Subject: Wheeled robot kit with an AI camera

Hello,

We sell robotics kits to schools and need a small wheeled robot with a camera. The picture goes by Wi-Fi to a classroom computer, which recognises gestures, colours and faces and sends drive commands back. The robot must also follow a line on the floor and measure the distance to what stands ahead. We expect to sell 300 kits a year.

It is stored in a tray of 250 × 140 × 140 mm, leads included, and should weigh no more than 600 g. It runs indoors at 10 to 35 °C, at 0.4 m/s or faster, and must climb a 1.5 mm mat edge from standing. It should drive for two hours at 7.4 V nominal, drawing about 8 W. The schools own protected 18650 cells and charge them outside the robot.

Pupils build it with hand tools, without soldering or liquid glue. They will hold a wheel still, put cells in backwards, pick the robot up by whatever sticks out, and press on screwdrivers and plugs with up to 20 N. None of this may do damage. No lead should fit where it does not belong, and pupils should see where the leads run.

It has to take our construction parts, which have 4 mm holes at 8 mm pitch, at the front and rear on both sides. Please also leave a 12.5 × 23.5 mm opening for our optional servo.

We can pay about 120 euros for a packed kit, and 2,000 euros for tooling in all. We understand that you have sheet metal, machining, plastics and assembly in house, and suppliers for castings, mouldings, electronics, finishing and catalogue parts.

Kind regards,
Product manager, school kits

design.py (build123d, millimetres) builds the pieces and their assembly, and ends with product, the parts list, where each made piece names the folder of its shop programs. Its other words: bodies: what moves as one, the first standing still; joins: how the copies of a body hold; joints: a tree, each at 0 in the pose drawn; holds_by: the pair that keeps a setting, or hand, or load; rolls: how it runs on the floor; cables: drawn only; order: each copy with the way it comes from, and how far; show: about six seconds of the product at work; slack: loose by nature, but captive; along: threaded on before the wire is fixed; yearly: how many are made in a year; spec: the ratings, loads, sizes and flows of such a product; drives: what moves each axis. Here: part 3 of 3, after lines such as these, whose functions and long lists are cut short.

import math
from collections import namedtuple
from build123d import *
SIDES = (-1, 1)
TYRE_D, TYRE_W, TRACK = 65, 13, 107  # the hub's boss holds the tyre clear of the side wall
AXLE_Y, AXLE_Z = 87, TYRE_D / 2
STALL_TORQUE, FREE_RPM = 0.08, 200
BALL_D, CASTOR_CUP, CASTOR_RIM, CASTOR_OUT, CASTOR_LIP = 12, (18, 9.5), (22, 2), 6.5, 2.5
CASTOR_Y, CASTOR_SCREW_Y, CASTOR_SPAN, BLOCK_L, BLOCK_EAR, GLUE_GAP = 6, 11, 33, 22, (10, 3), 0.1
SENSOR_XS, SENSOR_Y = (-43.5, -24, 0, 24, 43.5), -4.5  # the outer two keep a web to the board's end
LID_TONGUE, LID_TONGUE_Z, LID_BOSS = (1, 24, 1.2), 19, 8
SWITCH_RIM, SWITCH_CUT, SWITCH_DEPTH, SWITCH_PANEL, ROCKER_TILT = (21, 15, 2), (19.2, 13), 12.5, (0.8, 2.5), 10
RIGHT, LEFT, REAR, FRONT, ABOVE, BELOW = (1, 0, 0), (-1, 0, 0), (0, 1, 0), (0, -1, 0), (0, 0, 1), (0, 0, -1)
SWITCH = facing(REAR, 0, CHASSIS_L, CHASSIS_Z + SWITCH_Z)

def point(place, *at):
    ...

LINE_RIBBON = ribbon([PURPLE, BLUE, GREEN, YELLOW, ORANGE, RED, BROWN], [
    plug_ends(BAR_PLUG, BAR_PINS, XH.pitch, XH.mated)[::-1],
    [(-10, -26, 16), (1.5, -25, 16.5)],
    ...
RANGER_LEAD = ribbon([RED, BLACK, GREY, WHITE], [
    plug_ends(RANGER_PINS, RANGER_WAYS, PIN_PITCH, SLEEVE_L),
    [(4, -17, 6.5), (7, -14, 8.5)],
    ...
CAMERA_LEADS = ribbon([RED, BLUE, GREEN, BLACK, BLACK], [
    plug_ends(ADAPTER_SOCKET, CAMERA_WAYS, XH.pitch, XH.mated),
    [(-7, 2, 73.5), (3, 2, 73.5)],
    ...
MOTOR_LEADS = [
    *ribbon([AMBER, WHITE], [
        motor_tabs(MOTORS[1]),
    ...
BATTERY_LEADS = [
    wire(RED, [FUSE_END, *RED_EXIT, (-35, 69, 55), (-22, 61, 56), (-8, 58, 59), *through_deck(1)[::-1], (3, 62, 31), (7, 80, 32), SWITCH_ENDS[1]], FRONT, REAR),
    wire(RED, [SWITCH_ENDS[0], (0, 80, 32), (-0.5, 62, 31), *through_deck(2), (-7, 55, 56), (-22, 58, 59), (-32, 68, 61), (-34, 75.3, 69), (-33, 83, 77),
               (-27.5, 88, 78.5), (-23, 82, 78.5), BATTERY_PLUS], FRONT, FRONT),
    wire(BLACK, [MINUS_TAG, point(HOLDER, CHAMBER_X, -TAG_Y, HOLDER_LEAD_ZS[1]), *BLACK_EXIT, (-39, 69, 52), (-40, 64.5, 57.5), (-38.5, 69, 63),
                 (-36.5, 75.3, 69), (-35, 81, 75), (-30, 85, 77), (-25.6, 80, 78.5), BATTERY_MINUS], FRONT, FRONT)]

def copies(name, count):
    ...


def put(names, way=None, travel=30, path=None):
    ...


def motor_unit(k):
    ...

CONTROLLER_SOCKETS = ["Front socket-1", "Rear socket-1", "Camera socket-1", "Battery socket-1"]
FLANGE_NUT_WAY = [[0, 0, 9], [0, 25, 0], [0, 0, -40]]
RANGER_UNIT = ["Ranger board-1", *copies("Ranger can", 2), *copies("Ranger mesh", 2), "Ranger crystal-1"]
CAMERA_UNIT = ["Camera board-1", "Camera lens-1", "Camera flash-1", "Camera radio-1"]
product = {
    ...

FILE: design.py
    "joins": [
        ["Switch housing-1", "Chassis-1", "snap"],
        ["Castor housing-1", "Castor block-1", "glue"],
        *[[f"Motor capacitor-{k}", f"Motor-{k}", "solder"] for k in (1, 2)],
        ["Battery fuse-1", "Battery contacts-1", "solder"],
        *[[cell, "Battery tray-1", "rests"] for cell in copies("Cell", 2)],  # under the screwed lid, gripped end to end by the contact springs
        *[[pad, face, "glue"] for pad in copies("Foam pad", 2) for face in ("Front plate-1", "Ranger board-1")],
        *[[part, "Line bar-1", "solder"] for part in (*copies("Line sensor leads", 5), "Bar socket-1")],
        *[[part, "Controller-1", "solder"] for part in (*copies("Terminal clamps", 2), *CONTROLLER_SOCKETS)],
        *[[part, "Camera adapter-1", "solder"] for part in (*copies("Adapter strip", 2), "Adapter socket-1")],
        *[[part, "Shield-1", "solder"] for part in ("Front header pins-1", "Rear header pins-1", "Bluetooth module-1", "Bluetooth cover-1",
                                                  "Line socket-1", "Ranger socket-1")],
        *[[bumper, "Board deck-1", "glue"] for bumper in copies("Bumper", 2)],
        *[[sleeve, "Ranger board-1", "press"] for sleeve in copies("Ranger sleeve", 4)],  # shrunk on over the soldered wires
        # Plugs hold by their sprung contacts, and pull off by hand
        *[[receptacle, "Switch housing-1", "press"] for receptacle in copies("Receptacle", 2)],
        ["Front header pins-1", "Front socket-1", "press"], ["Rear header pins-1", "Rear socket-1", "press"],
        ["Bar plug-1", "Bar socket-1", "press"],
        *[[strip, "Camera board-1", "press"] for strip in copies("Adapter strip", 2)],
        ["Line plug-1", "Line socket-1", "press"], ["Four-way plug-1", "Ranger socket-1", "press"], ["Battery plug-1", "Battery socket-1", "press"],
        ["Camera plug-1", "Adapter socket-1", "press"], ["Camera plug-2", "Camera socket-1", "press"],
    ],
    "joints": [
        {"name": "left wheel", "type": "hinge", "on": "frame", "moves": "left wheel", "at": [-TRACK / 2, AXLE_Y, AXLE_Z], "axis": RIGHT},
        {"name": "right wheel", "type": "hinge", "on": "frame", "moves": "right wheel", "at": [TRACK / 2, AXLE_Y, AXLE_Z], "axis": RIGHT},
        {"name": "castor", "type": "ball", "on": "frame", "moves": "ball", "at": [0, CASTOR_Y, BALL_D / 2], "axis": RIGHT, "slack": True},
        {"name": "power", "type": "hinge", "on": "frame", "moves": "rocker", "at": point(SWITCH, 0, 0, SWITCH_RIM[2] / 2), "axis": BELOW,
         "range": [0, 2 * ROCKER_TILT], "holds_by": ["Switch rocker-1", "Switch housing-1"]},
    ],
    "drives": [{"joint": f"{name} wheel", "by": [f"Gearbox-{k}", f"Motor shaft-{k}"], "rated": STALL_TORQUE / 4, "peak": STALL_TORQUE, "speed": FREE_RPM * 6}
               for k, name in ((1, "left"), (2, "right"))],
    "rolls": {"along": FRONT, "wheels": [["left wheel", "Tyre-1"], ["right wheel", "Tyre-2"], ["castor.turn", "Castor ball-1"]]},
    # Battery rail: two protected 18650 cells, 7.4 V (8.4 V full); 1.1 A driving, 3 A for the seconds that both motors stall.
    #   Plus tag -> 3 A PTC fuse inside the holder -> red lead -> rocker switch (the stop) -> keyed plug -> 4 A fuse -> transistor
    #   against reversed cells; black lead back.
    # Motors: for each an H-bridge of two IRF7606 and two IRF7607 transistors (3.6 A; 1.7 A at stall on full cells) behind a TC4426
    #   gate driver, 6 V by pulse width at 3.9 kHz. A 0.5 A, 13.2 V PTC fuse cuts off one that stays held. Two leads each, with
    #   ferrules, to the side terminals.
    # 5 V rail: AP63205 step-down converter, 2 A, 0.7 A drawn at most; controller chip, USB bridge, and all that follows.
    # Camera: five leads (5 V, serial in and out, two grounds) from the keyed socket in its back to the one at the controller's front
    #   edge, on the chip's second UART; video leaves by Wi-Fi. Switched on with the button in its back held, it takes a new program
    #   from the controller's USB socket, which the chip passes through. A TVS array guards that socket's data lines.
    # Line bar: seven-way ribbon (five outputs, 5 V, ground) to the shield. Ranger: four leads (5 V, trigger, echo, ground) to the shield.
    # Buzzer and Bluetooth module (first UART) sit on the shield, which plugs into the controller. There are no brakes, encoders or fans.
    "cables": [*LINE_RIBBON, *RANGER_LEAD, *CAMERA_LEADS, *MOTOR_LEADS, *BATTERY_LEADS],
    "order": [
        put("Chassis-1"),
        put("Grommet-1", ABOVE),
        put(copies("Plate standoff", 2), FRONT, 40),
        put(copies("Standoff nut", 2), path=[[0, 30, 0], [0, 0, -50]]),
        {"group": "adapter", "steps": [put("Camera adapter-1"), put(copies("Adapter strip", 2), FRONT), put("Adapter socket-1", REAR)]},
        {"group": "camera", "steps": [
            put("Camera case-1"), put(CAMERA_UNIT, REAR), put("@adapter", REAR), put("Case back-1", REAR),
            put("Case screw-1", LEFT), put("Case screw-2", RIGHT), put("Camera plug-1", REAR)]},
        put("@camera", ABOVE),
        put(copies("Foot screw", 2), ABOVE, 45),
        put(copies("Foot nut", 2), path=[[0, 0, -8], [0, 20, 0], [0, 0, -40]]),
        {"group": "castor", "steps": [put("Castor block-1"), put(["Castor housing-1", "Castor ball-1"], BELOW)]},
        put("@castor", BELOW),
        put(copies("Castor screw", 2), BELOW),
        put(["Flange nut-1", "Flange nut-2"], path=FLANGE_NUT_WAY),
        put(copies("Strip spacer", 4), BELOW),
        put(copies("Support strip", 2), BELOW),
        put(["Strip screw-1", "Strip screw-2"], BELOW),
        put(["Flange nut-3", "Flange nut-4"], path=FLANGE_NUT_WAY),
        put(["Strip screw-3", "Strip screw-4"], BELOW),
        put(["Flange nut-5", "Flange nut-6"], path=FLANGE_NUT_WAY),
        put(copies("Pillar", 4), ABOVE, 45),
        put(copies("Pillar screw", 4), BELOW, 60),
        *[step for k, side in enumerate(SIDES) for step in (
            {"group": f"drive {k + 1}", "steps": [put(motor_unit(k + 1)), put(f"Motor capacitor-{k + 1}", (-side, 0, 0))]},
            put(f"@drive {k + 1}", path=[[-side * 10, 0, 0], [0, -2, 0], [0, 0, -50]]),
            put(f"Motor bolt-{2 * k + 2}", (side, 0, 0), 40), put(f"Motor nut-{2 * k + 2}", path=[[-side * 11, 0, 0], [0, 0, -50]]),
            put(f"Motor bolt-{2 * k + 1}", (side, 0, 0), 40), put(f"Motor nut-{2 * k + 1}", path=[[-side * 11, 0, 0], [0, 0, -50]]))],
        {"group": "holder", "steps": [put(["Battery tray-1", "Battery contacts-1"]), put("Battery fuse-1", ABOVE)]},
        put("@holder", ABOVE, 45),
        put(copies("Holder screw", 4), ABOVE, 45),
        put(copies("Holder nut", 4), BELOW, 50),
        put(["Switch housing-1", "Switch rocker-1"], REAR, 50),
        put(copies("Receptacle", 2), path=[[0, -9, 0], [0, 0, -40]]),
        put("Cable tie-1", BELOW, 45),
        put("Front plate-1", FRONT, 45),
        put(copies("Plate screw", 2), FRONT, 45),
        put(copies("Foam pad", 2), FRONT, 45),
        {"group": "ranger", "steps": [put(RANGER_UNIT), put(copies("Ranger sleeve", 4), BELOW)]},
        put("@ranger", FRONT, 45),
        {"group": "line bar", "steps": [
            put("Line bar-1"),
            *[put([f"Line sensor-{k + 1}", f"Line sensor leads-{k + 1}"], BELOW) for k in range(len(SENSOR_XS))],
            put("Bar socket-1", ABOVE), put("Bar plug-1", REAR)]},
        put("@line bar", path=[[0, 0, 1], [0, -45, 0]]),
        put(copies("Bar screw", 2), BELOW),
        put(copies("Bar nut", 2), ABOVE, 75),
        put("Board deck-1", ABOVE),
        put(copies("Bumper", 2), ABOVE),
        put(copies("Board spacer", 4), ABOVE),
        {"group": "controller", "steps": [
            put("Controller-1"),
            *[put([f"Terminal housing-{k}", f"Terminal clamps-{k}"], ABOVE) for k in (1, 2)],
            put(CONTROLLER_SOCKETS, ABOVE)]},
        put("@controller", ABOVE),
        put(copies("Board screw", 4), ABOVE),
        put(["Ferrule-1", "Ferrule-2"], LEFT),
        put(["Ferrule-3", "Ferrule-4"], RIGHT),
        put(copies("Terminal screw", 4), ABOVE),
        {"group": "shield", "steps": [
            put("Shield-1"),
            put(["Front header bar-1", "Front header pins-1"], BELOW), put(["Rear header bar-1", "Rear header pins-1"], BELOW),
            put(["Line socket-1", "Ranger socket-1"], ABOVE), put("Bluetooth module-1", ABOVE), put("Bluetooth cover-1", ABOVE)]},
        put("@shield", ABOVE),
        put(["Line plug-1", "Four-way plug-1"], ABOVE),
        put("Camera plug-2", path=[[0, -7, 0], [0, 0, 40]]),
        put("Battery plug-1", path=[[0, 7, 0], [0, 0, 40]]),
        *[step for k, side in ((1, -1), (2, 1)) for step in (put([f"Hub-{k}", f"Tyre-{k}"], (side, 0, 0)), put(f"Wheel screw-{k}", (side, 0, 0)))],
        put(copies("Cell", 2), ABOVE, 60),
        put("Battery lid-1", path=[[2 * LID_TONGUE[0], 0, 0], [0, 0, 60]]),
        put("Lid screw-1", ABOVE),
    ],
    "show": [
        {"move": {"power": 2 * ROCKER_TILT}, "seconds": 0.5},
        {"move": {"roll": 220}, "seconds": 1.5},
        {"move": {"roll": 120}, "seconds": 1},
        {"move": {"roll": 220}, "seconds": 1},
        {"move": {"roll": 0}, "seconds": 1.5},
        {"move": {"power": 0}, "seconds": 0.5},
    ],
    "spec": {"grams": 508, "volts": 7.4, "watts": 8, "run_hours": 2},
}
